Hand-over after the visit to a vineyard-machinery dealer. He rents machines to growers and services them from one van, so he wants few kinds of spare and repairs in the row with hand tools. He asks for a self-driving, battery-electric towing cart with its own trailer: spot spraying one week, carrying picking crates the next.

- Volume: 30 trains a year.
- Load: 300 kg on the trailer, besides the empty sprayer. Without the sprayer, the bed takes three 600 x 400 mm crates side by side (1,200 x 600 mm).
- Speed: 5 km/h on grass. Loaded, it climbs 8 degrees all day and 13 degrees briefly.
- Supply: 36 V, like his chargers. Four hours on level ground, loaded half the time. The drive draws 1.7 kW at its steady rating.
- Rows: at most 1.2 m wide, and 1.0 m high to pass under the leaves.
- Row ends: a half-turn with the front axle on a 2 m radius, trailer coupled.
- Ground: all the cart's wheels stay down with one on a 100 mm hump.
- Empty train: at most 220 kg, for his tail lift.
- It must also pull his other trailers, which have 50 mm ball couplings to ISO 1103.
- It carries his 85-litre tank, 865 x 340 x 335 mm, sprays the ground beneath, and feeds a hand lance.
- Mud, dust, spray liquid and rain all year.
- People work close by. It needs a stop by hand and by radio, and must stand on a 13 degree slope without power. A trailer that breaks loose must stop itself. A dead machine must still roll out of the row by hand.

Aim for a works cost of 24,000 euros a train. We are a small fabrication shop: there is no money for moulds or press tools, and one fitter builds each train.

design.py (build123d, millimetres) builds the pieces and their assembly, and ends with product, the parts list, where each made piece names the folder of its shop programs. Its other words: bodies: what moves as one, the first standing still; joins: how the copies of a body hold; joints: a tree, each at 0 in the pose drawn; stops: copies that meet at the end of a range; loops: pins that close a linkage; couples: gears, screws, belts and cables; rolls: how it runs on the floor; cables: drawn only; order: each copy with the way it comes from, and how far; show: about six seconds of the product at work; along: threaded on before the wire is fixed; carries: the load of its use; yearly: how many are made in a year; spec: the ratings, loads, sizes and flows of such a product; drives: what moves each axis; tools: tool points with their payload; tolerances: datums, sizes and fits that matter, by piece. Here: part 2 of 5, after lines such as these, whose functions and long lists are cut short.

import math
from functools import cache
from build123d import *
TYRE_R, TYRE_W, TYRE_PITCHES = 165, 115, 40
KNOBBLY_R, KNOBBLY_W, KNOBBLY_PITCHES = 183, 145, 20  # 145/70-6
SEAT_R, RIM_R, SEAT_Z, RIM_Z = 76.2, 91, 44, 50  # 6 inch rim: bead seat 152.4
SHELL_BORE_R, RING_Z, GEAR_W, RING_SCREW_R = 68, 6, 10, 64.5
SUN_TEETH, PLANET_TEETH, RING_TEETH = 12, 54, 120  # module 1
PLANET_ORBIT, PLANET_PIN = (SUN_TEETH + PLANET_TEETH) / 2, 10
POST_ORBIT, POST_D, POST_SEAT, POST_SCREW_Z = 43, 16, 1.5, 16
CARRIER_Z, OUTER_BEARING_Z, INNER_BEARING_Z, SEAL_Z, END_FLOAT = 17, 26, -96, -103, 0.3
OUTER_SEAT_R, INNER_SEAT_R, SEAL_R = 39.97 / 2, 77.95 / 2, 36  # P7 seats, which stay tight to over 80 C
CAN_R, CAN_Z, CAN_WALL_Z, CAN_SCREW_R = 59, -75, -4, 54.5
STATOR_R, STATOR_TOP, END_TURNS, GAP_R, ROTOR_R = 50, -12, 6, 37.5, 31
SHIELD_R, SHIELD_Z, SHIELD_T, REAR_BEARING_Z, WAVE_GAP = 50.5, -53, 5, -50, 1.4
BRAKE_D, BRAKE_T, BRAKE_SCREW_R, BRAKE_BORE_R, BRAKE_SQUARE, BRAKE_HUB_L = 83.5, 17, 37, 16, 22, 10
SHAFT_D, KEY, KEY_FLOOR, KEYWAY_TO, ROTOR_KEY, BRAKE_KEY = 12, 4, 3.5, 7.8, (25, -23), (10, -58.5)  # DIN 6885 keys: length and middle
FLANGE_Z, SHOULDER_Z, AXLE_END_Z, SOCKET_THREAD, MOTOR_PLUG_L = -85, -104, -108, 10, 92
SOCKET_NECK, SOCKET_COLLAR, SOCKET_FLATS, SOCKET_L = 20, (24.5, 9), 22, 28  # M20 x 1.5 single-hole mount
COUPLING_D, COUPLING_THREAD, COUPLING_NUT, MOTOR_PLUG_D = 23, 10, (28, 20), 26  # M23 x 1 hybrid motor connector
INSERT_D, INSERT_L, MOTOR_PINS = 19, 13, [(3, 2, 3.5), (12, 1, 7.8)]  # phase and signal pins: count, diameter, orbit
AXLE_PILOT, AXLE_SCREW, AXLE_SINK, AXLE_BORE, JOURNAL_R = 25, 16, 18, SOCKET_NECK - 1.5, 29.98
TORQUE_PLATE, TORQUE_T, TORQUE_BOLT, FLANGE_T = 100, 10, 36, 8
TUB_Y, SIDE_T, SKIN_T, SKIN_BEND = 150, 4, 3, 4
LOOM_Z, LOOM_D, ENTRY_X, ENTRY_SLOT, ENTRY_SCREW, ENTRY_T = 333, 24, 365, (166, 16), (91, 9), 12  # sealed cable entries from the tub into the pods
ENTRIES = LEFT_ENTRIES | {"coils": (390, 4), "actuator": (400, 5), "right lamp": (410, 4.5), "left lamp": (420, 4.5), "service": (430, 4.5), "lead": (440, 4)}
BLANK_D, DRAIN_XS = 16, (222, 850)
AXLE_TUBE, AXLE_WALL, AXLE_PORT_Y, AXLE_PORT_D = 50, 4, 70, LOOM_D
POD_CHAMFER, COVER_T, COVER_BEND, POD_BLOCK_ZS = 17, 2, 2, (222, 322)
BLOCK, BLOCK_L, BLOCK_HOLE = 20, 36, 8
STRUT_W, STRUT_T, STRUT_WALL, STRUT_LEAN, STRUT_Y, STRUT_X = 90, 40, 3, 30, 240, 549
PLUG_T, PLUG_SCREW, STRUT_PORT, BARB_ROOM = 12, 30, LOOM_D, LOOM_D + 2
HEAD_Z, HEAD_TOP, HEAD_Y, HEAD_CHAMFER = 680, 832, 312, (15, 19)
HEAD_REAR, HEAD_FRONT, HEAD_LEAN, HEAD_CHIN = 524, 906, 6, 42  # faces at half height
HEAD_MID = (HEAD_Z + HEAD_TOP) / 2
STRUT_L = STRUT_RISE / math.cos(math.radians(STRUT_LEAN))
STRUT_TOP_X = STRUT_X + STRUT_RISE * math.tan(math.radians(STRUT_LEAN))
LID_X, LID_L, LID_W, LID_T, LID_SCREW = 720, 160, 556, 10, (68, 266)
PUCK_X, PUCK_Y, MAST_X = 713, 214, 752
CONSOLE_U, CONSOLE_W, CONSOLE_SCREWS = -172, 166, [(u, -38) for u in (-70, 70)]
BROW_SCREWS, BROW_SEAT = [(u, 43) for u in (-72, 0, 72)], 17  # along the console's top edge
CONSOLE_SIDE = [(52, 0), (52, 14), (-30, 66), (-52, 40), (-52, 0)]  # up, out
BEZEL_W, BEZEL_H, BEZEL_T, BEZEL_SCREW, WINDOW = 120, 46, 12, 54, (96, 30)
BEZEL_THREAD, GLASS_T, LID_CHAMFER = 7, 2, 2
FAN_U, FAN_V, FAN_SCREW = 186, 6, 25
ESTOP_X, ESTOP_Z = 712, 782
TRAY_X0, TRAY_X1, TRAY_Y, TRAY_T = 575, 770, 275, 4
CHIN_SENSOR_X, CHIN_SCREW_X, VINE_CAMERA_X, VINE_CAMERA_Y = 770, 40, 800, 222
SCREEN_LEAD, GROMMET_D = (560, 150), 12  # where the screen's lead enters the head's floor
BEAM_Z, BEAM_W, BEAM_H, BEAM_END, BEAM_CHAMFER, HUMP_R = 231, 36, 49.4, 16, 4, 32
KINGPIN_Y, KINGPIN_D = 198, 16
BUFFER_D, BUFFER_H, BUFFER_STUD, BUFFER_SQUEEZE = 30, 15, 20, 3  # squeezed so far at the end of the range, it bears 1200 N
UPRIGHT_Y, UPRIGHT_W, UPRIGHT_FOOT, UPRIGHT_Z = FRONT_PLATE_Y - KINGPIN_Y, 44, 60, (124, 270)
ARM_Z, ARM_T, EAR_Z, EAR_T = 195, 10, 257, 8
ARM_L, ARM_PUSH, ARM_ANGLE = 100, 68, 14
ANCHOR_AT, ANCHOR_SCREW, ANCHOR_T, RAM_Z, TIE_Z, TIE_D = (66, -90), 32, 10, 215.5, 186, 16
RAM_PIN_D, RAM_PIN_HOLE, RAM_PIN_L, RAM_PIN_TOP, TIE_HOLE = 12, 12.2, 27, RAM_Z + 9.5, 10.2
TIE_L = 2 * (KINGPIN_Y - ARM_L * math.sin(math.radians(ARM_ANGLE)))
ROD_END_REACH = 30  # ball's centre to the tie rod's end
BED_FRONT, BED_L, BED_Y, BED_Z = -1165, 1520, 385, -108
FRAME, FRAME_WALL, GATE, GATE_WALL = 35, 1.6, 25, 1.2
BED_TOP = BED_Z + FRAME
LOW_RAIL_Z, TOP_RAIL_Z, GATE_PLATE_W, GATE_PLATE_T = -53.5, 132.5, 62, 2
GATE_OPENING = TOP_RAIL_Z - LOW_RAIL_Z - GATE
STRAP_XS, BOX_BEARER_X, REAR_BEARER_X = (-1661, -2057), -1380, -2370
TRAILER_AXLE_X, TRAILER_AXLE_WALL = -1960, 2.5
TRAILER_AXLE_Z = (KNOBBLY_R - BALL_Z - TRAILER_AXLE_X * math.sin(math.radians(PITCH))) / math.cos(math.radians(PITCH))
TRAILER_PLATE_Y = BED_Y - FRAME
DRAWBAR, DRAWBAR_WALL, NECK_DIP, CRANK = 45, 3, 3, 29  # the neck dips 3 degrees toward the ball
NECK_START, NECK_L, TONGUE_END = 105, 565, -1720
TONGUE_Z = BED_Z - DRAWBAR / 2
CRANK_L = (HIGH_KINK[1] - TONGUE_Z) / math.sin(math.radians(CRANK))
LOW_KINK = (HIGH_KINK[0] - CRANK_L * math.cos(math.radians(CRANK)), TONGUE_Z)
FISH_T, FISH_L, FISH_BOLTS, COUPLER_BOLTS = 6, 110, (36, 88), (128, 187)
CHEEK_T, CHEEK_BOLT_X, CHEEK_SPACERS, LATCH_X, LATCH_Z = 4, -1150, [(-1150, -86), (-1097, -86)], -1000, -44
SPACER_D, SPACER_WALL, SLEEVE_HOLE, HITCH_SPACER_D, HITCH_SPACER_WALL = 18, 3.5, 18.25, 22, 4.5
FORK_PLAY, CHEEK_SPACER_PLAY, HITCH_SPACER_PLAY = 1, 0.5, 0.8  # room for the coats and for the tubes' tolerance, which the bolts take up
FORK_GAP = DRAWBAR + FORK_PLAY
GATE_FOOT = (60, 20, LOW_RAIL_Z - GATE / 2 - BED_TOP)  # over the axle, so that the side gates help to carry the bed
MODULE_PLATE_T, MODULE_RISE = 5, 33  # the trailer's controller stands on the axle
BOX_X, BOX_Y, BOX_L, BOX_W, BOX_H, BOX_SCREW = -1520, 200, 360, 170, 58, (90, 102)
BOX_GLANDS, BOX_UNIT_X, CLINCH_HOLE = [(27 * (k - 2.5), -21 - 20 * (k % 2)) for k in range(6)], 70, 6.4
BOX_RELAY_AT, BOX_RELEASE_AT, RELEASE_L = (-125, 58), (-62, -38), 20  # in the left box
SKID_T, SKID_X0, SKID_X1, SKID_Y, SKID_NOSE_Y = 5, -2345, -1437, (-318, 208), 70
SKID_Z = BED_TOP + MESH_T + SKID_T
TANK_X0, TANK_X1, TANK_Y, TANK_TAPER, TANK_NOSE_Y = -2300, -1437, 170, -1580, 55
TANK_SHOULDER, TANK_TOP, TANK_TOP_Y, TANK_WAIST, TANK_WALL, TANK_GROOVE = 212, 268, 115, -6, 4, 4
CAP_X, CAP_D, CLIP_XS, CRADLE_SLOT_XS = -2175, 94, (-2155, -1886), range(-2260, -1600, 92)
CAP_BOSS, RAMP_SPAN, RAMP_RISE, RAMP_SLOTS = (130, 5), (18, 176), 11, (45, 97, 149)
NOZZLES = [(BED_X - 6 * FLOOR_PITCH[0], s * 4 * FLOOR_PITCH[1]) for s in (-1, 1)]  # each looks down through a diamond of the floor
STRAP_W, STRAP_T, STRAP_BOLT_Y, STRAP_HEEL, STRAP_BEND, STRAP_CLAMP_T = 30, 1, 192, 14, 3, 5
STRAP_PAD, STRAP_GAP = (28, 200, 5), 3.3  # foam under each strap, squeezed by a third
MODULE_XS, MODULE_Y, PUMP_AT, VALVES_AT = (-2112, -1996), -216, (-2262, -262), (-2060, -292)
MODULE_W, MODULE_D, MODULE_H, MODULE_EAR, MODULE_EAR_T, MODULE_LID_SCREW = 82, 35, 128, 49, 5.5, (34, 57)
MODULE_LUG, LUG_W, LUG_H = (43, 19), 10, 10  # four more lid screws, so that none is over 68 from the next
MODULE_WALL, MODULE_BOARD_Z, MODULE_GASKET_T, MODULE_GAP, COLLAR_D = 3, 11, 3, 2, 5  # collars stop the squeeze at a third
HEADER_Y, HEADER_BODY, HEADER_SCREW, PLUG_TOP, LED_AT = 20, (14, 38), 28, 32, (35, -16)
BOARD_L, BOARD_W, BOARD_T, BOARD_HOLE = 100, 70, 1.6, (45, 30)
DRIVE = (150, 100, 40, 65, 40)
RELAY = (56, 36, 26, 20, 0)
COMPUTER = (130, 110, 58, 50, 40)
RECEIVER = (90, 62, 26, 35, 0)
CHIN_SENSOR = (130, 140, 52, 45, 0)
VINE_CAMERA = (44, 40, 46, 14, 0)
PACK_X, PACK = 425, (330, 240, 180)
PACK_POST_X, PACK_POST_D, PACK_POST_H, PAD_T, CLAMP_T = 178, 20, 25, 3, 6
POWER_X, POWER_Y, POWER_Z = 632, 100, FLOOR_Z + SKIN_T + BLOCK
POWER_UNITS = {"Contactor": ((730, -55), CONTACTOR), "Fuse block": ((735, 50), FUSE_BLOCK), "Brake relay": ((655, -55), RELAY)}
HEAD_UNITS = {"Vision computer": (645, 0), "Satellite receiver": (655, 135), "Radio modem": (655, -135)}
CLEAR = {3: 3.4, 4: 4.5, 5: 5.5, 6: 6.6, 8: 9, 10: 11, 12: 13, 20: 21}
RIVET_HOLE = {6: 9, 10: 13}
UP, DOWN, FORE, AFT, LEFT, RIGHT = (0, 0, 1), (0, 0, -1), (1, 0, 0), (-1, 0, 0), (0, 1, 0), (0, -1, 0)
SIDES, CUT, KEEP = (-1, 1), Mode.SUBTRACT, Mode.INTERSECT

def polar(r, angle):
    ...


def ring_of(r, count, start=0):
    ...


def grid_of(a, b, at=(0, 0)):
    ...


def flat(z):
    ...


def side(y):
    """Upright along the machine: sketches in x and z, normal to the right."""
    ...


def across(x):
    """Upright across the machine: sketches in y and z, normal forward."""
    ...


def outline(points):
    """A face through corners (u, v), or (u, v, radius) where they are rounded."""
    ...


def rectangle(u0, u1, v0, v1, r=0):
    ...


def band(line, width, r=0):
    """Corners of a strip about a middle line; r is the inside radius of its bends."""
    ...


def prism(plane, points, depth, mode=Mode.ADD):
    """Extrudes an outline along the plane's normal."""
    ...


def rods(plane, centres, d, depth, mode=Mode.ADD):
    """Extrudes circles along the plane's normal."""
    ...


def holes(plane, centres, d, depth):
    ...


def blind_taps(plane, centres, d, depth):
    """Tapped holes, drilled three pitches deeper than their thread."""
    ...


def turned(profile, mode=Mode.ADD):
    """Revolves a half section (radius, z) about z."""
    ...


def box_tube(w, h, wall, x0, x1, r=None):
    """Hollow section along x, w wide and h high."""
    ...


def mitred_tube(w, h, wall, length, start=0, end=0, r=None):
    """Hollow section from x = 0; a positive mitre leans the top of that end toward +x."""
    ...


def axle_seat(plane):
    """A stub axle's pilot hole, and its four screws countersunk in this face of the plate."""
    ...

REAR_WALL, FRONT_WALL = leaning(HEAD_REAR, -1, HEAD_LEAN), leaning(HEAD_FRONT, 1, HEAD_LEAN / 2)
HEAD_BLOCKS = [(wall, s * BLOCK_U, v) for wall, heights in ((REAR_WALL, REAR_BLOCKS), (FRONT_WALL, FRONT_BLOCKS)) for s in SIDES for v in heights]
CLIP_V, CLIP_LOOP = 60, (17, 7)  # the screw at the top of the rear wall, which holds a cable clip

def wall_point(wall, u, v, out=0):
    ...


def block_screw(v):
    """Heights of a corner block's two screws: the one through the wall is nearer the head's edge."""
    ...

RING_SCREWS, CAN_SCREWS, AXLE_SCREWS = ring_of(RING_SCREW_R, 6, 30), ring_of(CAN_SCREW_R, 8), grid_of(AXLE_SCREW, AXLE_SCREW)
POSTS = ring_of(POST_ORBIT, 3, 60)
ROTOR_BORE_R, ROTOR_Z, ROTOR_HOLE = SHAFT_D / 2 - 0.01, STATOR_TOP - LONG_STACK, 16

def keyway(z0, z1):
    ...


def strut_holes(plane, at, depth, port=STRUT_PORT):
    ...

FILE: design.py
@cache
def make_upright():
    low, high = UPRIGHT_Z
    half = [(UPRIGHT_FOOT / 2, low, 14), (UPRIGHT_FOOT / 2, ARM_Z + ARM_T, 10), (UPRIGHT_W / 2, BEAM_Z, 10), (UPRIGHT_W / 2, high, 3)]
    with BuildPart() as upright:
        prism(side(0), [(-x, z, r) for x, z, r in half[::-1]] + half, -TORQUE_T)
        axle_seat(side(0).shift_origin((0, 0, TYRE_R)))
    return upright.part


@cache
def make_kingpin_ear():
    with BuildPart() as ear:
        prism(flat(0), [(-16, -16, 15), (16, -16, 15), (16, UPRIGHT_Y), (-16, UPRIGHT_Y)], EAR_T)
        holes(flat(0), [(0, 0)], KINGPIN_D, EAR_T)
        holes(across(0), [(0, EAR_T / 2)], 5, 16)  # set screw
    return ear.part


@cache
def make_steering_arm():
    tip = polar(ARM_L + 14, -ARM_ANGLE)
    flank = polar(13, 90 - ARM_ANGLE)
    with BuildPart() as arm:
        prism(flat(-ARM_T / 2), [(-16, -16, 15), (16, -17), (tip[0] - flank[0], tip[1] - flank[1], 12), (tip[0] + flank[0], tip[1] + flank[1], 12), (34, 8, 20), (16, UPRIGHT_Y), (-16, UPRIGHT_Y)], ARM_T)
        for r, d in ((0, KINGPIN_D), (ARM_PUSH, RAM_PIN_HOLE), (ARM_L, TIE_HOLE)):
            holes(flat(-ARM_T / 2), [polar(r, -ARM_ANGLE)], d, ARM_T)
    return arm.part


@cache
def make_tie_rod():
    length = TIE_L - 2 * ROD_END_REACH
    with BuildPart() as rod:
        rods(across(-length / 2), [(0, 0)], TIE_D, length)
        for s in SIDES:
            blind_taps(across(s * length / 2), [(0, 0)], 10, -s * 24)
    return rod.part


@cache
def make_actuator_anchor():
    with BuildPart() as anchor:
        half = [(-14, ANCHOR_SCREW + 13, 8), (14, ANCHOR_SCREW + 13, 12), (42, 11.5, 12), (ANCHOR_AT[0] + 13, 11.5, 11)]
        prism(flat(0), [(x, -y, r) for x, y, r in half] + half[::-1], -ANCHOR_T)
        holes(flat(0), grid_of(0, ANCHOR_SCREW), CLEAR[8], -ANCHOR_T)
        holes(flat(0), [(ANCHOR_AT[0], 0)], RAM_PIN_HOLE, -ANCHOR_T)
    return anchor.part


# ---- Battery and power plate


@cache
def make_battery_pad():
    with BuildPart() as pad:
        with BuildSketch():
            RectangleRounded(PACK[0], PACK[1], 10)
        extrude(amount=PAD_T)
    return pad.part


@cache
def make_battery_clamp():
    with BuildPart() as clamp:
        with BuildSketch():
            RectangleRounded(2 * PACK_POST_X + 28, 50, 10)
            with GridLocations(2 * PACK_POST_X, 0, 2, 1):
                Circle(CLEAR[8] / 2, mode=CUT)
        extrude(amount=CLAMP_T)
    return clamp.part


@cache
def make_power_plate():
    with BuildPart() as plate:
        prism(flat(0), rectangle(POWER_X - 14, 768, -POWER_Y - 14, POWER_Y + 14, 8), SKIN_T)
        holes(flat(0), [(POWER_X, s * POWER_Y) for s in SIDES], CLEAR[5], SKIN_T)
        holes(flat(0), [p for at, size in POWER_UNITS.values() for p in grid_of(*size[3:], at)], CLEAR[4], SKIN_T)
    return plate.part


# ---- Struts and head


@cache
def make_strut():
    with BuildPart() as strut:
        mitred_tube(STRUT_T, STRUT_W, STRUT_WALL, STRUT_L, STRUT_LEAN, STRUT_LEAN, r=STRUT_WALL)
    return strut.part


@cache
def make_strut_end():
    with BuildPart() as end:
        with BuildSketch():
            RectangleRounded(round(STRUT_W / math.cos(math.radians(STRUT_LEAN))), STRUT_T, 3)
            Circle(STRUT_PORT / 2 - 2, mode=CUT)
            with GridLocations(2 * PLUG_SCREW, 0, 2, 1):
                Circle(4, mode=CUT)
        extrude(amount=PLUG_T)
    return end.part


HEAD_UNIT_SIZES = {"Vision computer": COMPUTER, "Satellite receiver": RECEIVER, "Radio modem": RECEIVER}
HEAD_UNIT_HOLES = [p for name, at in HEAD_UNITS.items() for p in grid_of(*HEAD_UNIT_SIZES[name][3:], at)]
CHIN_SCREWS = grid_of(0, CHIN_SENSOR[3], (CHIN_SENSOR_X + CHIN_SCREW_X, 0))
VINE_SCREWS = [p for s in SIDES for p in grid_of(*VINE_CAMERA[3:], (VINE_CAMERA_X, s * VINE_CAMERA_Y))]
LID_SCREWS = grid_of(*LID_SCREW, (LID_X, 0))


def wall_x(wall, z, inset=0):
    """Where a head wall, or a plane so far inside it, stands at a height."""
    return wall.origin.X - (inset + (z - HEAD_MID) * wall.z_dir.Z) / wall.z_dir.X


@cache
def make_head_shell():
    t, half, top = COVER_T / 2, HEAD_Y - COVER_T, HEAD_TOP - COVER_T - 0.3
    knee = wall_x(FRONT_WALL, HEAD_Z + HEAD_CHIN, t)
    with BuildPart() as shell:
        prism(side(half), band([(wall_x(REAR_WALL, top, t), top), (wall_x(REAR_WALL, HEAD_Z + t, t), HEAD_Z + t), (knee - HEAD_CHIN, HEAD_Z + t), (knee, HEAD_Z + HEAD_CHIN), (wall_x(FRONT_WALL, top, t), top)],
                               COVER_T, COVER_BEND), 2 * half)
        for wall in (REAR_WALL, FRONT_WALL):
            high = HEAD_TOP - HEAD_MID
            for s in SIDES:
                prism(wall, [(s * half, high - HEAD_CHAMFER[1] - 2), (s * half, high), (s * (half - HEAD_CHAMFER[0] - 1.5), high)], -COVER_T, CUT)
            prism(wall, rectangle(-WINDOW[0] / 2, WINDOW[0] / 2, -WINDOW[1] / 2, WINDOW[1] / 2, 5), -COVER_T, CUT)
            holes(wall, grid_of(BEZEL_SCREW, 0), CLEAR[3], -COVER_T)
            holes(wall, [(u, block_screw(v)[0]) for on, u, v in HEAD_BLOCKS if on is wall], CLEAR[5], -COVER_T)
        holes(REAR_WALL, [(0, CLIP_V)], CLEAR[5], -COVER_T)
        holes(REAR_WALL, [(FAN_U, FAN_V)], 57, -COVER_T)
        holes(REAR_WALL, grid_of(FAN_SCREW, FAN_SCREW, (FAN_U, FAN_V)), CLEAR[4], -COVER_T)
        holes(REAR_WALL, [(CONSOLE_U + u, v) for u, v in CONSOLE_SCREWS], CLEAR[3], -COVER_T)
        holes(REAR_WALL, [(CONSOLE_U + u, v) for u, v in BROW_SCREWS], CLEAR[4], -COVER_T)
        for s in SIDES:
            strut_holes(flat(HEAD_Z), (STRUT_TOP_X, s * STRUT_Y), COVER_T, BARB_ROOM)
            holes(flat(HEAD_Z), [(VINE_CAMERA_X, s * VINE_CAMERA_Y)], 10.5, COVER_T)
        holes(flat(HEAD_Z), HEAD_UNIT_HOLES + CHIN_SCREWS + VINE_SCREWS, CLEAR[4], COVER_T)
        holes(flat(HEAD_Z), [(CHIN_SENSOR_X + CHIN_SCREW_X, 0), SCREEN_LEAD], GROMMET_D, COVER_T)
        with BuildSketch(flat(HEAD_Z)):  # air outlet
            with Locations((820, 130)):
                with GridLocations(0, 10, 1, 8):
                    SlotOverall(50, 4)
        extrude(amount=COVER_T, mode=CUT)
    return shell.part


HOOD_SCREWS = sorted({(round((p := wall_point(wall, 0, block_screw(v)[1], -COVER_T - BLOCK / 2)).X, 3), round(p.Z, 3)) for wall, u, v in HEAD_BLOCKS})


@cache
def make_head_hood():
    t, (run, fall) = COVER_T / 2, HEAD_CHAMFER
    brow = HEAD_TOP - fall - 5
    x0, x1 = wall_x(REAR_WALL, HEAD_TOP, -1), wall_x(FRONT_WALL, HEAD_TOP, -1)
    knee = wall_x(FRONT_WALL, HEAD_Z + HEAD_CHIN)
    half = [(HEAD_Y - run - t, HEAD_TOP - t), (HEAD_Y - t, HEAD_TOP - fall - t), (HEAD_Y - t, HEAD_Z)]
    with BuildPart() as hood:
        prism(across(x0), band([(-y, z) for y, z in half[::-1]] + half, COVER_T, COVER_BEND), x1 - x0)
        prism(side(HEAD_Y), [(x0, HEAD_TOP), (x0, brow), (wall_x(REAR_WALL, HEAD_Z), HEAD_Z, 4), (knee - HEAD_CHIN, HEAD_Z, 8), (knee, HEAD_Z + HEAD_CHIN, 8), (x1, brow), (x1, HEAD_TOP)], 2 * HEAD_Y, KEEP)
        holes(side(HEAD_Y), HOOD_SCREWS, CLEAR[5], 2 * HEAD_Y)
        holes(side(-HEAD_Y), [(ESTOP_X, ESTOP_Z)], 22.3, -COVER_T)
        prism(flat(HEAD_TOP), rectangle(LID_X - 55, LID_X + 55, -245, 245, 12), -COVER_T, CUT)  # under the lid
        holes(flat(HEAD_TOP), LID_SCREWS, CLEAR[5], -COVER_T)
    return hood.part


@cache
def make_head_tray():
    with BuildPart() as tray:
        prism(flat(0), rectangle(TRAY_X0, TRAY_X1, -TRAY_Y, TRAY_Y, 20), TRAY_T)
        for s in SIDES:
            strut_holes(flat(0), (STRUT_TOP_X, s * STRUT_Y), TRAY_T)
        holes(flat(0), HEAD_UNIT_HOLES, CLEAR[4], TRAY_T)
    return tray.part


@cache
def make_head_lid():
    with BuildPart() as lid:
        with BuildSketch():
            RectangleRounded(LID_L, LID_W, 12)
        extrude(amount=LID_T)
        chamfer(lid.edges().group_by(Axis.Z)[-1], LID_CHAMFER)
        holes(flat(0), grid_of(*LID_SCREW), CLEAR[5], LID_T)
        holes(flat(0), [(PUCK_X - LID_X, -PUCK_Y), (PUCK_X - LID_X, PUCK_Y), (MAST_X - LID_X, 0)], 16.2, LID_T)
    return lid.part


(_, _), SLOPE_TOP, SLOPE_FOOT = CONSOLE_SIDE[:3]
SLOPE = Plane((0, (SLOPE_TOP[0] + SLOPE_FOOT[0]) / 2, (SLOPE_TOP[1] + SLOPE_FOOT[1]) / 2), x_dir=FORE, z_dir=(0, SLOPE_FOOT[1] - SLOPE_TOP[1], SLOPE_TOP[0] - SLOPE_FOOT[0]))
SCREEN, SCREEN_AT, BUTTONS_AT, CONSOLE_LEAD = (110, 72), (22, -8), [(-64, -24), (-64, 18)], (-CONSOLE_U - SCREEN_LEAD[1], 14)


@cache
def make_console():
    with BuildPart() as console:
        prism(across(-CONSOLE_W / 2), CONSOLE_SIDE, CONSOLE_W)
        offset(amount=-3, openings=console.faces().sort_by(Axis.Z)[0], kind=Kind.INTERSECTION)
        for u, v in CONSOLE_SCREWS:  # bosses
            prism(flat(0), rectangle(u - math.copysign(5, u), math.copysign(CONSOLE_W / 2 - 1, u), v - 5, v + 5), 12)
        holes(flat(0), CONSOLE_SCREWS, 2.2, 10)
        for u, v in BROW_SCREWS:
            prism(across(u - 9), [(v - 8, 0), (v + 7, 0), (v + 7, BROW_SEAT - 3), (v - 8, BROW_SEAT + 6)], 18)
        holes(flat(BROW_SEAT), BROW_SCREWS, 9, 20)
        holes(flat(0), BROW_SCREWS, CLEAR[4], BROW_SEAT)
        prism(SLOPE, rectangle(SCREEN_AT[0] - 45, SCREEN_AT[0] + 45, SCREEN_AT[1] - 26, SCREEN_AT[1] + 26, 3), -3.5, CUT)
        holes(SLOPE, BUTTONS_AT, 12.4, -3.5)
        holes(side(-CONSOLE_SIDE[0][0]), [CONSOLE_LEAD], 7, -3)
    return console.part


@cache
def make_camera_bezel():
    with BuildPart() as bezel:
        with BuildSketch():
            RectangleRounded(BEZEL_W, BEZEL_H, 4)
            RectangleRounded(*WINDOW, 5, mode=CUT)
        extrude(amount=BEZEL_T)
        with BuildSketch():  # rebate for the glass
            RectangleRounded(WINDOW[0] + 5, WINDOW[1] + 5, 5)
        extrude(amount=GLASS_T, mode=CUT)
        blind_taps(flat(0), grid_of(BEZEL_SCREW, 0), 3, BEZEL_THREAD)
    return bezel.part


@cache
def make_fan_grille():
    with BuildPart() as grille:
        with BuildSketch():
            RectangleRounded(84, 72, 6)
        extrude(amount=5)
        prism(flat(5), rectangle(-38, 38, -32, 32, 4), -2.5, CUT)
        with BuildSketch():
            with GridLocations(0, 7, 1, 6):
                SlotOverall(50, 4)
            with GridLocations(2 * FAN_SCREW, 2 * FAN_SCREW, 2, 2):
                Circle(CLEAR[4] / 2)
        extrude(amount=5, mode=CUT)
    return grille.part


@cache
def make_stop_guard():
    with BuildPart() as guard:
        prism(across(-45), band([(27, 1), (-44, 1), (-44, 18)], COVER_T, COVER_BEND), 90)
        holes(flat(0), [(0, 0)], 22.3, COVER_T)
    return guard.part


# ---- Trailer: bed and gates are one MIG weldment


def straight_tube(size, wall, length):
    box_tube(size, size, wall, -length / 2, length / 2)


@cache
def make_bed_side():
    with BuildPart() as tube:
        straight_tube(FRAME, FRAME_WALL, BED_L)
    return tube.part


@cache
def make_bed_bearer():
    with BuildPart() as tube:
        straight_tube(FRAME, FRAME_WALL, 2 * (BED_Y - FRAME))
    return tube.part


@cache
def make_strap_bearer():
    with BuildPart() as tube:
        straight_tube(FRAME, FRAME_WALL, 2 * (BED_Y - FRAME))
        holes(flat(0), grid_of(STRAP_BOLT_Y, 0), RIVET_HOLE[6], FRAME)
    return tube.part


POST_L = TOP_RAIL_Z + GATE / 2 - BED_TOP


@cache
def make_corner_post():
    with BuildPart() as tube:
        straight_tube(GATE, GATE_WALL, POST_L)
    return tube.part


@cache
def make_side_rail():
    with BuildPart() as tube:
        straight_tube(GATE, GATE_WALL, BED_L - 2 * GATE)
    return tube.part


@cache
def make_end_rail():
    with BuildPart() as tube:
        straight_tube(GATE, GATE_WALL, 2 * (BED_Y - GATE))
    return tube.part


@cache
def make_gate_plate():
    with BuildPart() as plate:
        Box(GATE_PLATE_T, GATE_PLATE_W, GATE_OPENING)
    return plate.part


@cache
def make_gate_foot():
    with BuildPart() as foot:
        Box(*GATE_FOOT)
    return foot.part


@cache
def make_module_plate():
    with BuildPart() as plate:
        with BuildSketch():
            RectangleRounded(60, 2 * MODULE_EAR + 18, 8)
        extrude(amount=MODULE_PLATE_T)
        holes(flat(0), grid_of(0, MODULE_EAR), 4, MODULE_PLATE_T)
    return plate.part


@cache
def make_trailer_axle_tube():
    with BuildPart() as tube:
        straight_tube(AXLE_TUBE, TRAILER_AXLE_WALL, 2 * (TRAILER_PLATE_Y - FLANGE_T))
        holes(side(0), [(s * BOX_Y, 0) for s in SIDES], AXLE_PORT_D, AXLE_TUBE)
    return tube.part


@cache
def make_axle_hanger():
    half, top = TORQUE_PLATE / 2, BED_TOP - 8 - TRAILER_AXLE_Z
    with BuildPart() as hanger:
        prism(flat(0), [(-half, -half, 12), (half, -half, 12), (half, 20, 30), (half + 26, top - 35, 10), (half + 26, top, 4), (-half - 26, top, 4), (-half - 26, top - 35, 10), (-half, 20, 30)], FLANGE_T)
        holes(flat(0), [(0, 0)], 34, FLANGE_T)
        holes(flat(0), grid_of(TORQUE_BOLT, TORQUE_BOLT), CLEAR[8], FLANGE_T)
    return hanger.part


@cache
def make_tongue_cheek():
    low, x = TONGUE_Z - DRAWBAR / 2 + 3, BED_FRONT
    with BuildPart() as cheek:
        prism(side(CHEEK_T / 2), [(x - FRAME, low, 6), (x + 70, low, 12), (x + 95, BED_Z, 12), (x + 95, LATCH_Z), (x, LATCH_Z), (x, BED_Z), (x - FRAME, BED_Z)], CHEEK_T)
        holes(side(CHEEK_T / 2), [(CHEEK_BOLT_X, TONGUE_Z), *CHEEK_SPACERS], CLEAR[10], CHEEK_T)
    return cheek.part

@cache
def make_cheek_spacer():
    half = (FORK_GAP - CHEEK_SPACER_PLAY) / 2
    with BuildPart() as spacer:
        turned(rectangle(SPACER_D / 2 - SPACER_WALL, SPACER_D / 2, -half, half))
    return spacer.part


@cache
def make_drawbar_sleeve():  # welded through both walls and dressed flush, so that the bolts don't crush the tube
    with BuildPart() as sleeve:
        turned(rectangle(SPACER_D / 2 - SPACER_WALL, SPACER_D / 2, -DRAWBAR / 2, DRAWBAR / 2))
    return sleeve.part


@cache
def make_latch_spacer():
    with BuildPart() as spacer:
        turned(rectangle(SPACER_D / 2 - SPACER_WALL, SPACER_D / 2, BED_Z + 2, LATCH_Z))
    return spacer.part


@cache
def make_tongue_lug():
    with BuildPart() as lug:
        prism(side(CHEEK_T / 2), [(-FRAME / 2, -DRAWBAR + 3, 8), (FRAME / 2, -DRAWBAR + 3, 8), (FRAME / 2, 0), (-FRAME / 2, 0)], CHEEK_T)
        holes(side(CHEEK_T / 2), [(0, -DRAWBAR / 2)], CLEAR[10], CHEEK_T)
    return lug.part


@cache
def make_latch_plate():
    with BuildPart() as plate:
        prism(flat(0), [(BED_FRONT + 1, -32), (BED_FRONT + 100, -32, 10), (LATCH_X + 18, -18, 12), (LATCH_X + 18, 18, 12), (BED_FRONT + 100, 32, 10), (BED_FRONT + 1, 32)], CHEEK_T)
        holes(flat(0), [(LATCH_X, 0)], CLEAR[10], CHEEK_T)
    return plate.part


def drawbar_tube(length, start, end, bolts):
    mitred_tube(DRAWBAR, DRAWBAR, DRAWBAR_WALL, length, start, end)
    holes(side(DRAWBAR), [(x, 0) for x in bolts], SLEEVE_HOLE, 2 * DRAWBAR)


HIGH_TURN = CRANK + NECK_DIP
NECK_CUT, CRANK_CUT, TONGUE_CUT = (NECK_L - NECK_START, -HIGH_TURN / 2, 0), (CRANK_L, CRANK / 2, HIGH_TURN / 2), (LOW_KINK[0] - TONGUE_END, 0, -CRANK / 2)  # length and mitres
NECK_HOLES = [*FISH_BOLTS, *(NECK_L - x for x in COUPLER_BOLTS)]
CRANK_HOLES = [*FISH_BOLTS, *(CRANK_L - x for x in FISH_BOLTS)]
TONGUE_HOLES = [*(TONGUE_CUT[0] - x for x in FISH_BOLTS), CHEEK_BOLT_X - TONGUE_END, STRAP_XS[0] - TONGUE_END]


@cache
def make_drawbar_neck():
    with BuildPart() as neck:
        drawbar_tube(*NECK_CUT, NECK_HOLES)
    return neck.part


@cache
def make_drawbar_crank():
    with BuildPart() as crank:
        drawbar_tube(*CRANK_CUT, CRANK_HOLES)
    return crank.part


@cache
def make_drawbar_tongue():
    with BuildPart() as tongue:
        drawbar_tube(*TONGUE_CUT, TONGUE_HOLES)
        holes(flat(0), [(LATCH_X - TONGUE_END, 0)], RIVET_HOLE[10], DRAWBAR)
    return tongue.part


def fish_plate(back, ahead):
    """Joins two lengths of the drawbar that leave the kink at these angles."""
    with BuildPart() as plate:
        corners = band([polar(FISH_L, back), (0, 0), polar(FISH_L, ahead)], DRAWBAR - 2)
        prism(side(FISH_T / 2), [(u, v, 4) for u, v, _ in corners], FISH_T)
        holes(side(FISH_T / 2), [polar(r, a) for r in FISH_BOLTS for a in (back, ahead)], CLEAR[10], FISH_T)
    return plate.part


@cache
def make_high_fish_plate():
    return fish_plate(180 + CRANK, -NECK_DIP)


@cache
def make_low_fish_plate():
    return fish_plate(180, CRANK)


@cache
def make_box_lid():
    x, t = BOX_L / 2 - COVER_T / 2, COVER_T / 2
    with BuildPart() as lid:
        prism(side(BOX_W / 2 - COVER_T - 0.5), band([(-x, -BOX_H), (-x, -t), (x, -t), (x, -BOX_H)], COVER_T, COVER_BEND), BOX_W - 2 * COVER_T - 1)
        prism(flat(0), rectangle(-BOX_SCREW[0] - 20, BOX_SCREW[0] + 20, -BOX_SCREW[1] - 10, BOX_SCREW[1] + 10, 4), -COVER_T)
        holes(flat(0), grid_of(*BOX_SCREW), CLINCH_HOLE, -COVER_T)
        holes(across(-BOX_L / 2), BOX_GLANDS, 16.2, COVER_T)
    return lid.part


def box_pan():
    y, t, low = BOX_W / 2 - COVER_T / 2, COVER_T / 2, -BOX_H - COVER_T / 2 - 0.5
    half = [(y, low), (y, -COVER_T - t), (BOX_SCREW[1] + 10, -COVER_T - t)]
    prism(across(-BOX_L / 2), band([(-u, v) for u, v in half[::-1]] + half, COVER_T, COVER_BEND), BOX_L)
    holes(flat(0), grid_of(*BOX_SCREW), CLEAR[5], -10)
    holes(flat(-BOX_H), grid_of(*DRIVE[3:], (BOX_UNIT_X, 0)), CLEAR[4], -10)


@cache
def make_box_pan():
    with BuildPart() as pan:
        box_pan()
    return pan.part


@cache
def make_pack_pan():
    with BuildPart() as pan:
        box_pan()
        holes(flat(-BOX_H), grid_of(*RELAY[3:], BOX_RELAY_AT), CLEAR[4], -10)
        holes(side(BOX_W / 2), [BOX_RELEASE_AT], 16.2, COVER_T)
    return pan.part


# ---- Sprayer

STRAP_BOLTS = [(x, s * STRAP_BOLT_Y) for x in STRAP_XS for s in SIDES]
PUMP_FEET, VALVE_FEET = grid_of(40, 42, PUMP_AT), grid_of(98, 0, VALVES_AT)
MODULE_FEET = [p for x in MODULE_XS for p in grid_of(MODULE_EAR, 0, (x, MODULE_Y - MODULE_D / 2))]
CRADLE_Y = TANK_Y - TANK_GROOVE - 0.5


@cache
def make_sprayer_skid():
    near, far = SKID_Y
    with BuildPart() as skid:
        prism(flat(0), [(SKID_X0, near, 15), (-1930, near, 15), (-1850, -far, 30), (-1600, -far, 30), (SKID_X1, -SKID_NOSE_Y, 10), (SKID_X1, SKID_NOSE_Y, 10), (-1600, far, 30), (SKID_X0, far, 15)], -SKID_T)
        for x0, x1, y in ((-2270, -2090, 120), (-2030, -1690, 120), (-1630, -1530, 80)):
            prism(flat(0), rectangle(x0, x1, -y, y, 25), -SKID_T, CUT)
        holes(flat(0), NOZZLES, 16.2, -SKID_T)
        holes(flat(0), STRAP_BOLTS, CLEAR[6], -SKID_T)
        holes(flat(0), PUMP_FEET + VALVE_FEET + MODULE_FEET, 4, -SKID_T)
    return skid.part


@cache
def make_cradle_side():
    with BuildPart() as cradle:
        prism(side(0), [(TANK_X0, SKID_Z), (TANK_TAPER, SKID_Z), (TANK_TAPER, TANK_WAIST - 4, 12), (TANK_X0, TANK_WAIST - 4, 12)], SKIN_T)
        with BuildSketch(side(0)):
            with Locations([(x, -28) for x in CRADLE_SLOT_XS]):
                SlotOverall(48, 14)
        extrude(amount=SKIN_T, mode=CUT)
    return cradle.part


@cache
def make_cradle_ramp():
    """The two ramps close in along the tank's nose, and stop it when the train brakes."""
    (start, end), slope = RAMP_SPAN, math.tan(math.radians(RAMP_RISE))
    with BuildPart() as ramp:
        prism(side(SKIN_T / 2), [(start, SKID_Z), (end, SKID_Z), *((x, TANK_WAIST - 4 + x * slope, 8) for x in (end, start))], SKIN_T)
        with BuildSketch(side(SKIN_T / 2)):
            with Locations([(x, x * slope - 28) for x in RAMP_SLOTS]):
                SlotOverall(32, 14, rotation=RAMP_RISE)
        extrude(amount=SKIN_T, mode=CUT)
    return ramp.part


@cache
def make_cradle_end():
    with BuildPart() as end:
        prism(across(0), [(-75, SKID_Z), (75, SKID_Z), (75, TANK_WAIST - 4, 12), (-75, TANK_WAIST - 4, 12)], -SKID_T)
    return end.part


def tank_section(inset):
    """Left half of the tank's shoulder, so far inside its skin: the corner at the side and the one at the top."""
    slope = math.atan2(TANK_TOP - TANK_SHOULDER, TANK_Y - TANK_TOP_Y)
    return [(TANK_Y - inset, TANK_SHOULDER - inset * math.tan((math.pi / 2 - slope) / 2)), (TANK_TOP_Y - inset * math.tan(slope / 2), TANK_TOP - inset)]


@cache
def make_tank_strap():
    t = STRAP_T / 2
    (y, z), top = tank_section(TANK_GROOVE - STRAP_GAP - t)
    flank = TANK_Y - TANK_GROOVE + t
    half = [top, (flank, z + (y - flank) * (top[1] - z) / (y - top[0])), (flank, SKID_Z + t), (STRAP_BOLT_Y + STRAP_HEEL, SKID_Z + t)]
    with BuildPart() as strap:
        prism(across(-STRAP_W / 2), band([(-y, z) for y, z in half[::-1]] + half, STRAP_T, STRAP_BEND), STRAP_W)
        holes(flat(SKID_Z), grid_of(0, STRAP_BOLT_Y), CLEAR[6], STRAP_T)
    return strap.part


@cache
def make_strap_clamp():  # holds a strap's foot down right up to its bend
    toe = TANK_Y - TANK_GROOVE + STRAP_T + STRAP_BEND + 0.5 - STRAP_BOLT_Y
    with BuildPart() as clamp:
        prism(flat(0), rectangle(-STRAP_W / 2, STRAP_W / 2, toe, STRAP_HEEL, 2), STRAP_CLAMP_T)
        holes(flat(0), [(0, 0)], CLEAR[6], STRAP_CLAMP_T)
    return clamp.part


@cache
def make_strap_pad():
    with BuildPart() as pad:
        with BuildSketch():
            RectangleRounded(*STRAP_PAD[:2], 4)
        extrude(amount=STRAP_PAD[2])
    return pad.part


# ---- Sealed module: one box and board serve the rover, the trailer, the pump and the valves

PIPE_AT = (-LED_AT[1], LED_AT[0])
HEADER_SCREWS = grid_of(0, HEADER_SCREW, (0, HEADER_Y))
MODULE_SCREWS = grid_of(*MODULE_LID_SCREW) + grid_of(*MODULE_LUG)


def module_rim():
    """The outline of the box's mouth, with a lug for each screw along its sides."""
    w, h, tip, y = MODULE_W / 2, MODULE_H / 2, MODULE_LUG[0] + LUG_W / 2, MODULE_LUG[1]
    quarter = [(w, y - LUG_W / 2, 1.5), (tip, y - LUG_W / 2, 4), (tip, y + LUG_W / 2, 4), (w, y + LUG_W / 2, 1.5), (w, h, 4)]
    half = quarter + [(-x, y, r) for x, y, r in quarter[::-1]]
    return half + [(-x, -y, r) for x, y, r in half]


def module_room():
    """The box's inside, which leaves a block at each corner for the lid's screws."""
    (a, b), w, h = (v - 5 for v in MODULE_LID_SCREW), MODULE_W / 2 - MODULE_WALL, MODULE_H / 2 - MODULE_WALL
    quarter = [(w, b, 1.5), (a, b, 3), (a, h, 1.5)]
    half = quarter + [(-x, y, r) for x, y, r in quarter[::-1]]
    return half + [(-x, -y, r) for x, y, r in half]


@cache
def make_module_box():
    """Lies on its back and its back ears; y is up once it stands on the ears at its foot."""
    w, h, ear = MODULE_W / 2, MODULE_H / 2, MODULE_EAR + 7
    with BuildPart() as box:
        prism(flat(0), rectangle(-w, w, -h, h, 4), MODULE_D)
        prism(flat(MODULE_D), module_rim(), -LUG_H)
        prism(side(-h), rectangle(-ear, ear, 8, MODULE_D - 8, 4), -MODULE_EAR_T)
        prism(flat(0), rectangle(-ear, ear, -10, 10, 4), MODULE_EAR_T)
        prism(flat(MODULE_WALL), module_room(), MODULE_D, CUT)
        rods(flat(MODULE_D), MODULE_SCREWS, COLLAR_D, MODULE_GAP)
        rods(flat(0), grid_of(*BOARD_HOLE[::-1]), 7, MODULE_BOARD_Z)
        holes(flat(MODULE_D + MODULE_GAP), MODULE_SCREWS, 2.2, -10)
        holes(flat(MODULE_BOARD_Z), grid_of(*BOARD_HOLE[::-1]), 2.2, -9)
        holes(side(-h), grid_of(MODULE_EAR, 0, (0, MODULE_D / 2)), CLEAR[4], -MODULE_EAR_T)
        holes(flat(0), grid_of(MODULE_EAR, 0), CLEAR[4], MODULE_EAR_T)
    return box.part


@cache
def make_module_gasket():
    with BuildPart() as gasket:
        prism(flat(0), module_rim(), MODULE_GASKET_T)
        prism(flat(0), module_room(), MODULE_GASKET_T, CUT)
        holes(flat(0), MODULE_SCREWS, COLLAR_D + 0.2, MODULE_GASKET_T)
    return gasket.part


@cache
def make_module_lid():
    with BuildPart() as lid:
        prism(flat(0), module_rim(), MODULE_WALL)
        chamfer(lid.edges().group_by(Axis.Z)[-1], 1)
        with BuildSketch():  # for the header
            with Locations((0, HEADER_Y)):
                RectangleRounded(HEADER_BODY[0] + 0.8, HEADER_BODY[1] + 0.8, 2)
        extrude(amount=MODULE_WALL, mode=CUT)
        rods(flat(0), HEADER_SCREWS, 7, -7)
        holes(flat(MODULE_WALL), HEADER_SCREWS, 2.2, -8)
        holes(flat(0), MODULE_SCREWS, CLEAR[3], MODULE_WALL)
        holes(flat(0), [PIPE_AT], 3.3, MODULE_WALL)  # light pipe
    return lid.part


@cache
def make_controller_board():
    with BuildPart() as board:
        with BuildSketch():
            Rectangle(BOARD_L, BOARD_W)
            with Locations(grid_of(*BOARD_HOLE)):
                Circle(1.6, mode=CUT)
        extrude(amount=BOARD_T)
    return board.part


# ---- Bought: fasteners and bearings

CAP_HEADS = {3: (5.5, 3, 2.5), 4: (7, 4, 3), 5: (8.5, 5, 4), 6: (10, 6, 5), 8: (13, 8, 6), 10: (16, 10, 8)}  # across, high, key
BUTTON_HEADS = {4: (7.6, 2.2, 2.5), 5: (9.5, 2.75, 3), 6: (10.5, 3.3, 4)}
HEXAGONS = {4: (7, 2.8), 5: (8, 3.5), 8: (13, 5.3), 10: (16, 6.4), 12: (18, 7.5), 16: (24, 10), 20: (30, 12.5)}
BEARINGS = {6001: (12, 17.1, 28, 8), 6203: (17, 24.4, 40, 12), 6812: (60, 66, 78, 10)}  # bore, between the rings, outside, width
PANEL_NUTS = {12: (14, 2.5, 0.75), 16: (22, 5, 1.5), 22: (28, 5, 1.5)}  # across flats, high, pitch
RIVET_NUTS = {6: (8.9, 13, 1.5, 14, 6.5, 7.2), 10: (12.9, 19, 2, 20, 10, 11)}  # body, head, its height, length, thread's length, neck's bore


def hexagon(z, flats, height, mode=Mode.ADD):
    prism(flat(z), ring_of(flats / math.sqrt(3), 6), height, mode)


def shank(d, length):
    return [(0, -length), (0.4 * d, -length), (d / 2, 0.1 * d - length), (d / 2, 0)]


@cache
def make_cap_screw(d, length):
    head, high, key = CAP_HEADS[d]
    with BuildPart() as screw:
        turned(shank(d, length) + [(head / 2, 0), (head / 2, high), (0, high)])
        hexagon(high, key, -0.55 * high, CUT)
    return screw.part


@cache
def make_button_screw(d, length):
    head, high, key = BUTTON_HEADS[d]
    with BuildPart() as screw:
        turned(shank(d, length) + [(head / 2, 0), (head / 2, 0.2 * high), (0.4 * head, 0.65 * high), (0.25 * head, high), (0, high)])
        hexagon(high, key, -0.6 * high, CUT)
    return screw.part


@cache
def make_countersunk_screw(d, length):
    with BuildPart() as screw:
        turned(shank(d, length)[:3] + [(d / 2, -0.62 * d), (1.12 * d, 0), (0, 0)])
        hexagon(0, 5, -3, CUT)
    return screw.part


@cache
def make_bolt(d, length):
    with BuildPart() as bolt:
        turned(shank(d, length) + [(0, 0)])
        hexagon(0, *HEXAGONS[d])
    return bolt.part


@cache
def make_set_screw(d, length):
    with BuildPart() as screw:
        turned(shank(d, length) + [(0, 0)])
        hexagon(0, d / 2, -0.5 * d, CUT)
    return screw.part


@cache
def make_clinch_nut():
    with BuildPart() as nut:
        turned([(2.5, -0.9), (CLINCH_HOLE / 2, -0.9), (CLINCH_HOLE / 2, 0), (4.35, 0), (4.35, 2), (2.5, 2)])
    return nut.part


@cache
def make_tapping_screw(length):
    with BuildPart() as screw:
        turned([(0, -length), (0.3, -length), (1.45, 2.3 - length), (1.45, 0), (2.75, 0), (2.75, 1.4), (1.8, 2.4), (0, 2.4)])
    return screw.part


@cache
def make_nut(d, high, insert=0):
    with BuildPart() as nut:
        hexagon(0, HEXAGONS[d][0], high)
        rods(flat(0), [(0, 0)], 0.9 * HEXAGONS[d][0], high + insert)
        holes(flat(0), [(0, 0)], d, high + insert)
    return nut.part


@cache
def make_ring(bore, outside, high):
    with BuildPart() as ring:
        turned(rectangle(bore / 2, outside / 2, 0, high))
    return ring.part


def make_inner_ring(size):
    bore, between, _, width = BEARINGS[size]
    return make_ring(bore, between, width)


def make_outer_ring(size):
    _, between, outside, width = BEARINGS[size]
    return make_ring(between + 0.1, outside, width)


@cache
def make_flanged_bush(bore, outside, length, flange, t):
    with BuildPart() as bush:
        turned([(bore / 2 + 0.02, t - length), (outside / 2, t - length), (outside / 2, 0), (flange / 2, 0), (flange / 2, t), (bore / 2 + 0.02, t)])
    return bush.part


@cache
def make_rivet_nut(d, closed=False):
    body, head, head_t, length, thread_l, neck = RIVET_NUTS[d]
    with BuildPart() as nut:
        turned([(d / 2, -length), (body / 2 - 0.4, -length), (body / 2, 0.4 - length), (body / 2, 0), (head / 2, 0), (head / 2, head_t), (neck / 2, head_t), (neck / 2, thread_l - length), (d / 2, thread_l - length)])
        if closed:
            turned([(0, -length - 6), (body / 2 - 0.4, -length - 6), (body / 2 - 0.4, -length), (d / 2, -length), (d / 2, -length - 4.5), (0, -length - 4.5)])
    return nut.part


@cache
def make_stud(d, length):
    with BuildPart() as stud:
        turned(shank(d, length) + [(0, 0)])
    return stud.part


@cache
def make_snap_bush(length):
    with BuildPart() as bush:
        turned([(10.5, -length), (LOOM_D / 2 - 0.5, -length), (LOOM_D / 2, 1.5 - length), (LOOM_D / 2, 0), (13.5, 0), (13.5, 1.5), (10.5, 1.5)])
    return bush.part


@cache
def make_grommet():
    r = GROMMET_D / 2
    with BuildPart() as grommet:
        turned([(4, 2), (8, 2, 0.8), (8, 0), (r, 0), (r, -COVER_T), (8, -COVER_T), (8, -COVER_T - 2, 0.8), (4, -COVER_T - 2)])
    return grommet.part


@cache
def make_blind_grommet(wall, beak=0):
    """With a beak it is a drain, which lets water out and none in."""
    r = BLANK_D / 2
    with BuildPart() as grommet:
        turned([(0, 1.5), (r + 2, 1.5, 0.6), (r + 2, 0), (r, 0), (r, -wall), (r + 0.8, -wall), (r - 0.5, -wall - 2), (r - 3, -wall - 2), (r - 3, 0), (0, 0)])
        if beak:
            turned([(0, 1.5), (5.5, 1.5), (1.5, beak), (0, beak)])
            turned([(0, 0), (4.5, 0), (0.4, beak), (0, beak)], CUT)
    return grommet.part


@cache
def make_cable_entry(count):
    with BuildPart() as entry:
        with BuildSketch():
            RectangleRounded(ENTRY_SLOT[0] + 32, ENTRY_SLOT[1] + 16, 4)
        extrude(amount=ENTRY_T)
        holes(flat(0), grid_of(*ENTRY_SCREW), CLEAR[4], ENTRY_T)
        for x, d in list(ENTRIES.values())[:count]:
            holes(flat(0), [(x - ENTRY_X, 0)], d, ENTRY_T)
    return entry.part


@cache
def make_tube_plug(size, wall):
    half, inner = size / 2, size / 2 - wall
    with BuildPart() as plug:
        prism(flat(0), rectangle(-half, half, -half, half, 4), 4)
        fillet(plug.edges().group_by(Axis.Z)[-1], 1.6)
        prism(flat(0), rectangle(1.2 - inner, inner - 1.2, 1.2 - inner, inner - 1.2, 1), -13)
        for z in (-3, -6, -9, -12):
            prism(flat(z), rectangle(-inner, inner, -inner, inner, wall), 0.9)
        prism(flat(0), rectangle(2.8 - inner, inner - 2.8, 2.8 - inner, inner - 2.8), -13, CUT)
    return plug.part


@cache
def make_cable_gland():
    with BuildPart() as gland:
        turned([(0, -10), (8, -10), (8, 0), (7.6, 3.5), (7.6, 5.5), (9.4, 5.5), (9.4, 20), (7.6, 25), (0, 25)])
        hexagon(0, 19, 3.5)
        hexagon(7, 19, 12)
        holes(flat(-10), [(0, 0)], 10, 35)
    return gland.part


@cache
def make_panel_nut(d):
    with BuildPart() as nut:
        hexagon(0, *PANEL_NUTS[d][:2])
        holes(flat(0), [(0, 0)], d, PANEL_NUTS[d][1])
    return nut.part


@cache
def make_eye_bolt():
    with BuildPart() as eye:
        turned([(0, -17), (5, -17), (5, 0), (12.5, 0), (12.5, 3), (7, 8), (0, 8)])
        with Locations(Pos(0, 0, 23) * Rot(90, 0, 0)):
            Torus(17.5, 5)
    return eye.part


@cache
def make_buffer():
    with BuildPart() as buffer:
        turned(shank(8, BUFFER_STUD) + [(BUFFER_D / 2, 0), (BUFFER_D / 2, BUFFER_H, 2), (0, BUFFER_H)])
    return buffer.part


@cache
def make_rod_end_eye():
    with BuildPart() as eye:
        rods(side(5.25), [(0, 0)], 28, 10.5)
        turned([(0, -48), (4, -48), (5, -46.5), (5, -19), (5.6, -15.5), (5.8, -11.8), (0, -11.8)])
        for s in SIDES:
            holes(side(s * 5.25), [(0, 0)], 21.7, s * 0.5)
        Sphere(9.555, mode=CUT)
    return eye.part


@cache
def make_rod_end_ball():
    with BuildPart() as ball:
        Sphere(9.525)
        Box(20, 14, 20, mode=KEEP)
        holes(side(7), [(0, 0)], 10, 14)
    return ball.part


# ---- Bought: the hub motor's sets, in the hub's frame


@cache
def make_stator_stack(length):
    with BuildPart() as stack:
        with BuildSketch(flat(STATOR_TOP)):
            Circle(STATOR_R)
            Circle(GAP_R, mode=CUT)
            with PolarLocations(43, 24):
                Rectangle(7, 5.5, mode=CUT)
        extrude(amount=-length)
    return stack.part


@cache
def make_stator_winding(length):
    with BuildPart() as winding:
        for z in (STATOR_TOP - length - END_TURNS, STATOR_TOP):
            turned(rectangle(39, 47.3, z, z + END_TURNS))
        with BuildSketch(flat(STATOR_TOP)):
            with PolarLocations(43, 24):
                Rectangle(6.8, 5.3)
        extrude(amount=-length)
    return winding.part


@cache
def make_magnet_ring(length):
    with BuildPart() as ring:
        turned(rectangle(ROTOR_R, GAP_R - 0.6, STATOR_TOP - length, STATOR_TOP))
    return ring.part


# Sun and ring gear are drawn to the tips of their teeth, the planets to the roots
SUN_R, PLANET_R, RING_TIP_R = SUN_TEETH / 2 + 1, PLANET_TEETH / 2 - 1.25, RING_TEETH / 2 - 1
BRAKE_BACK = SHIELD_Z - BRAKE_T
SHAFT_END_Z = BRAKE_BACK + 1


@cache
def make_sun_shaft():
    collar, top = CAN_WALL_Z + 8, RING_Z + GEAR_W
    with BuildPart() as shaft:
        turned([(3.02, SHAFT_END_Z), (SHAFT_D / 2 - 0.5, SHAFT_END_Z), (SHAFT_D / 2, SHAFT_END_Z + 0.5), (SHAFT_D / 2, collar), (8, collar), (8, RING_Z - 0.5), (SUN_R, RING_Z), (SUN_R, top - 0.5), (SUN_R - 0.5, top), (0, top),
                (0, SHAFT_END_Z + 3), (3.02, SHAFT_END_Z + 3)])
        with BuildSketch(across(KEY_FLOOR)):
            for length, z in (ROTOR_KEY, BRAKE_KEY):
                with Locations((0, z)):
                    SlotOverall(length, KEY, rotation=90)
        extrude(amount=KEY, mode=CUT)
    return shaft.part


@cache
def make_key(length):
    with BuildPart() as key:
        with BuildSketch():
            SlotOverall(length, KEY)
        extrude(amount=KEY)
    return key.part


@cache
def make_wave_washer():
    with BuildPart() as washer:
        prism(side(14), band([(7 * k, k % 2 * WAVE_GAP) for k in range(-2, 3)], 0.3), 28)
        turned(rectangle(11.5, 13.8, -1, WAVE_GAP + 1), KEEP)
    return washer.part


@cache
def make_planet():
    low, high = RING_Z + 0.3, RING_Z + GEAR_W - 0.3
    with BuildPart() as planet:
        turned(rectangle(PLANET_PIN / 2 + 0.03, 9, low, CARRIER_Z - 0.3))
        turned(rectangle(9, 21, RING_Z + 3, RING_Z + GEAR_W - 3))
        turned(rectangle(21, PLANET_R, low, high))
    return planet.part


@cache
def make_ring_gear():
    with BuildPart() as ring:
        turned(rectangle(RING_TIP_R, SHELL_BORE_R - 0.02, RING_Z, RING_Z + GEAR_W))
        chamfer(ring.edges().filter_by(GeomType.CIRCLE), 0.6)
        holes(flat(RING_Z), RING_SCREWS, CLEAR[3], GEAR_W)
    return ring.part


@cache
def make_planet_carrier():
    with BuildPart() as carrier:
        turned([(0, CARRIER_Z), (52, CARRIER_Z), (52, 24.5), (11.5, 24.5), (11.5, OUTER_BEARING_Z), (8.495, OUTER_BEARING_Z), (8.495, OUTER_BEARING_Z + 11.5), (8, OUTER_BEARING_Z + 12), (0, OUTER_BEARING_Z + 12)])
        rods(flat(RING_Z - POST_SEAT), POSTS, POST_D, CARRIER_Z - RING_Z + POST_SEAT)
        rods(flat(RING_Z + 0.3), ring_of(PLANET_ORBIT, 3), PLANET_PIN, CARRIER_Z - RING_Z)
        holes(flat(RING_Z - POST_SEAT), POSTS, CLEAR[5], 25)
        holes(flat(POST_SCREW_Z), POSTS, 9.5, 9)
    return carrier.part


@cache
def make_brake_body():
    r, screws = BRAKE_D / 2, ring_of(BRAKE_SCREW_R, 3, 60)
    with BuildPart() as brake:
        turned([(BRAKE_BORE_R, BRAKE_BACK), (r, BRAKE_BACK), (r, SHIELD_Z - 0.4), (r - 0.4, SHIELD_Z), (BRAKE_BORE_R, SHIELD_Z)])
        turned(rectangle(0, 31, SHIELD_Z - 6.2, SHIELD_Z - 2), CUT)
        holes(flat(BRAKE_BACK), screws, CLEAR[3], BRAKE_T)
        holes(flat(BRAKE_BACK), screws, 6, 3)
    return brake.part


@cache
def make_brake_disc():
    with BuildPart() as disc:
        with BuildSketch(flat(SHIELD_Z - 6.1)):
            Circle(30)
            RectangleRounded(BRAKE_SQUARE + 0.06, BRAKE_SQUARE + 0.06, 3, mode=CUT)
        extrude(amount=4)
    return disc.part


@cache
def make_brake_hub():
    z = BRAKE_KEY[1] - BRAKE_HUB_L / 2
    with BuildPart() as hub:
        with BuildSketch(flat(z)):
            RectangleRounded(BRAKE_SQUARE, BRAKE_SQUARE, 3)
            Circle(ROTOR_BORE_R, mode=CUT)
        extrude(amount=BRAKE_HUB_L)
        keyway(z, z + BRAKE_HUB_L)
    return hub.part


@cache
def make_motor_socket():
    """Its collar passes the pilot hole in the wheel's plate. The wired insert clips in once the shell is screwed home."""
    neck, collar, r, mouth, floor = SOCKET_NECK / 2, SOCKET_COLLAR[0] / 2, COUPLING_D / 2, INSERT_D / 2 + 0.2, SOCKET_L - INSERT_L - 0.5
    with BuildPart() as socket:
        turned([(0, -SOCKET_THREAD), (neck - 1, -SOCKET_THREAD), (neck, 1 - SOCKET_THREAD), (neck, 0), (collar, 0), (collar, SOCKET_COLLAR[1] - 1), (r, SOCKET_COLLAR[1]), (r, SOCKET_L - 0.6),
                (r - 0.6, SOCKET_L), (mouth, SOCKET_L), (mouth, floor), (0, floor)])
        for s in SIDES:  # spanner flats
            prism(flat(2), rectangle(s * SOCKET_FLATS / 2, s * 2 * collar, -collar, collar), SOCKET_COLLAR[1], CUT)
        for count, d, orbit in MOTOR_PINS:
            rods(flat(floor), ring_of(orbit, count), d, INSERT_L - 3)
    return socket.part


@cache
def make_motor_plug():  # its knurled coupling nut turns on the shell
    r, nut, shell, insert = COUPLING_D / 2, COUPLING_NUT[0] / 2, MOTOR_PLUG_D / 2, INSERT_D / 2
    nose, rim = SOCKET_L - INSERT_L, SOCKET_L - COUPLING_THREAD
    with BuildPart() as plug:
        turned([(0, nose), (insert - 0.5, nose), (insert, nose + 0.5), (insert, SOCKET_L), (r, SOCKET_L), (r, rim), (nut, rim), (nut, rim + COUPLING_NUT[1]), (shell, rim + COUPLING_NUT[1]),
                (shell, MOTOR_PLUG_L - 5), (shell - 5, MOTOR_PLUG_L), (0, MOTOR_PLUG_L)])
        for count, d, orbit in MOTOR_PINS:
            holes(flat(nose), ring_of(orbit, count), d + 0.4, INSERT_L - 2)
    return plug.part


@cache
def make_magnet():
    with BuildPart() as magnet:
        rods(flat(0), [(0, 0)], 6, 3)
    return magnet.part


@cache
def make_encoder():
    with BuildPart() as encoder:
        rods(flat(BRAKE_BACK), [(0, 0)], 40, -BOARD_T)
        turned(rectangle(BRAKE_BORE_R - 1.5, BRAKE_BORE_R - 0.03, BRAKE_BACK, BRAKE_BACK + 3))  # centres it in the brake
        prism(flat(BRAKE_BACK), rectangle(-2.5, 2.5, -2.5, 2.5), 0.5)
    return encoder.part


@cache
def make_o_ring():
    with BuildPart() as ring:
        Torus(67.2, 1)
    return ring.part


@cache
def make_shaft_seal():
    lip = JOURNAL_R - 0.2
    with BuildPart() as seal:
        turned([(lip, 0.5), (lip + 1.5, 0), (SEAL_R, 0), (SEAL_R, 7), (SEAL_R - 2, 7), (SEAL_R - 2, 2), (lip + 2.5, 2), (lip + 2.5, 6.6), (lip + 1.7, 6.6), (lip, 5), (lip + 1.6, 2)])
    return seal.part


def tyre(carcass, lugs, crown, pitches):
    """A hollow carcass from half its section, and rows of lugs (z, along, across, skew, phase) up to the crown line."""
    mirrored = lambda half: half + [(p[0], -p[1], *p[2:]) for p in half[::-1]]
    outer, inner = carcass
    with BuildPart() as pitch:
        for z, along, wide, skew, phase in lugs:
            plane = Plane(origin=(*polar(outer[-1][0] - 32, phase * 360 / pitches), z), x_dir=(*polar(1, 90 + phase * 360 / pitches), 0), z_dir=(*polar(1, phase * 360 / pitches), 0))
            prism(plane, [(-along / 2 - skew, -wide / 2), (along / 2 - skew, -wide / 2), (along / 2 + skew, wide / 2), (-along / 2 + skew, wide / 2)], 55)
        revolve(Plane.XZ.rotated((0, 0, -45)) * outline(mirrored(crown)), Axis.Z, 90, mode=KEEP)
    with BuildPart() as whole:
        turned(mirrored(outer))
        add([pitch.part.transformed(rotate=(0, 0, k * 360 / pitches)) for k in range(pitches)])
        turned(mirrored(inner), CUT)
    return whole.part


BEAD_R = 0.979 * SEAT_R  # stretched on the rim
BEAD = [(BEAD_R, SEAT_Z), (RIM_R + 0.5, SEAT_Z)]
BEAD_ROOM = [(BEAD_R - 1, SEAT_Z - 9), (RIM_R + 2, SEAT_Z - 9)]


@cache
def make_turf_tyre():
    half, r = TYRE_W / 2, TYRE_R
    outer = BEAD + [(104, half - 4, 15), (123, half + 1, 25), (r - 28, half - 5), (r - 16, half - 13), (r - 9, 29.5), (r - 5, 10)]
    inner = BEAD_ROOM + [(106, half - 10), (130, half - 10), (r - 23, half - 20), (r - 15, 18)]
    lugs = [(0, 19, 18, 4, 0), (-20, 19, 16, -4, 0.5), (20, 19, 16, -4, 0.5), (-44, 18, 25, 2, 0), (44, 18, 25, 2, 0)]
    return tyre((outer, inner), lugs, [(r - 13, 27), (r - 27, half - 9), (r - 25, half - 3.5), (r - 12, half - 9), (r - 4, 30), (r, 10.5)], TYRE_PITCHES)

@cache
def make_knobbly_tyre():
    half, r = KNOBBLY_W / 2, KNOBBLY_R
    outer = BEAD + [(104, half - 8, 20), (128, half + 2, 30), (r - 30, half - 6), (r - 17, half - 20), (r - 10, 20)]
    inner = BEAD_ROOM + [(107, half - 14), (128, half - 7), (r - 40, half - 12), (r - 26, half - 22), (r - 17, 16)]
    lugs = [(0, 32, 24, 0, 0), (-27, 30, 24, 7, 0.5), (27, 30, 24, -7, 0.5), (-57, 28, 28, 5, 0), (57, 28, 28, -5, 0)]
    return tyre((outer, inner), lugs, [(r - 14, 18), (r - 23, half - 19), (r - 36, half - 9), (r - 33, half - 2.5), (r - 11, half - 6), (r - 2, 41), (r, 13.5)], KNOBBLY_PITCHES)
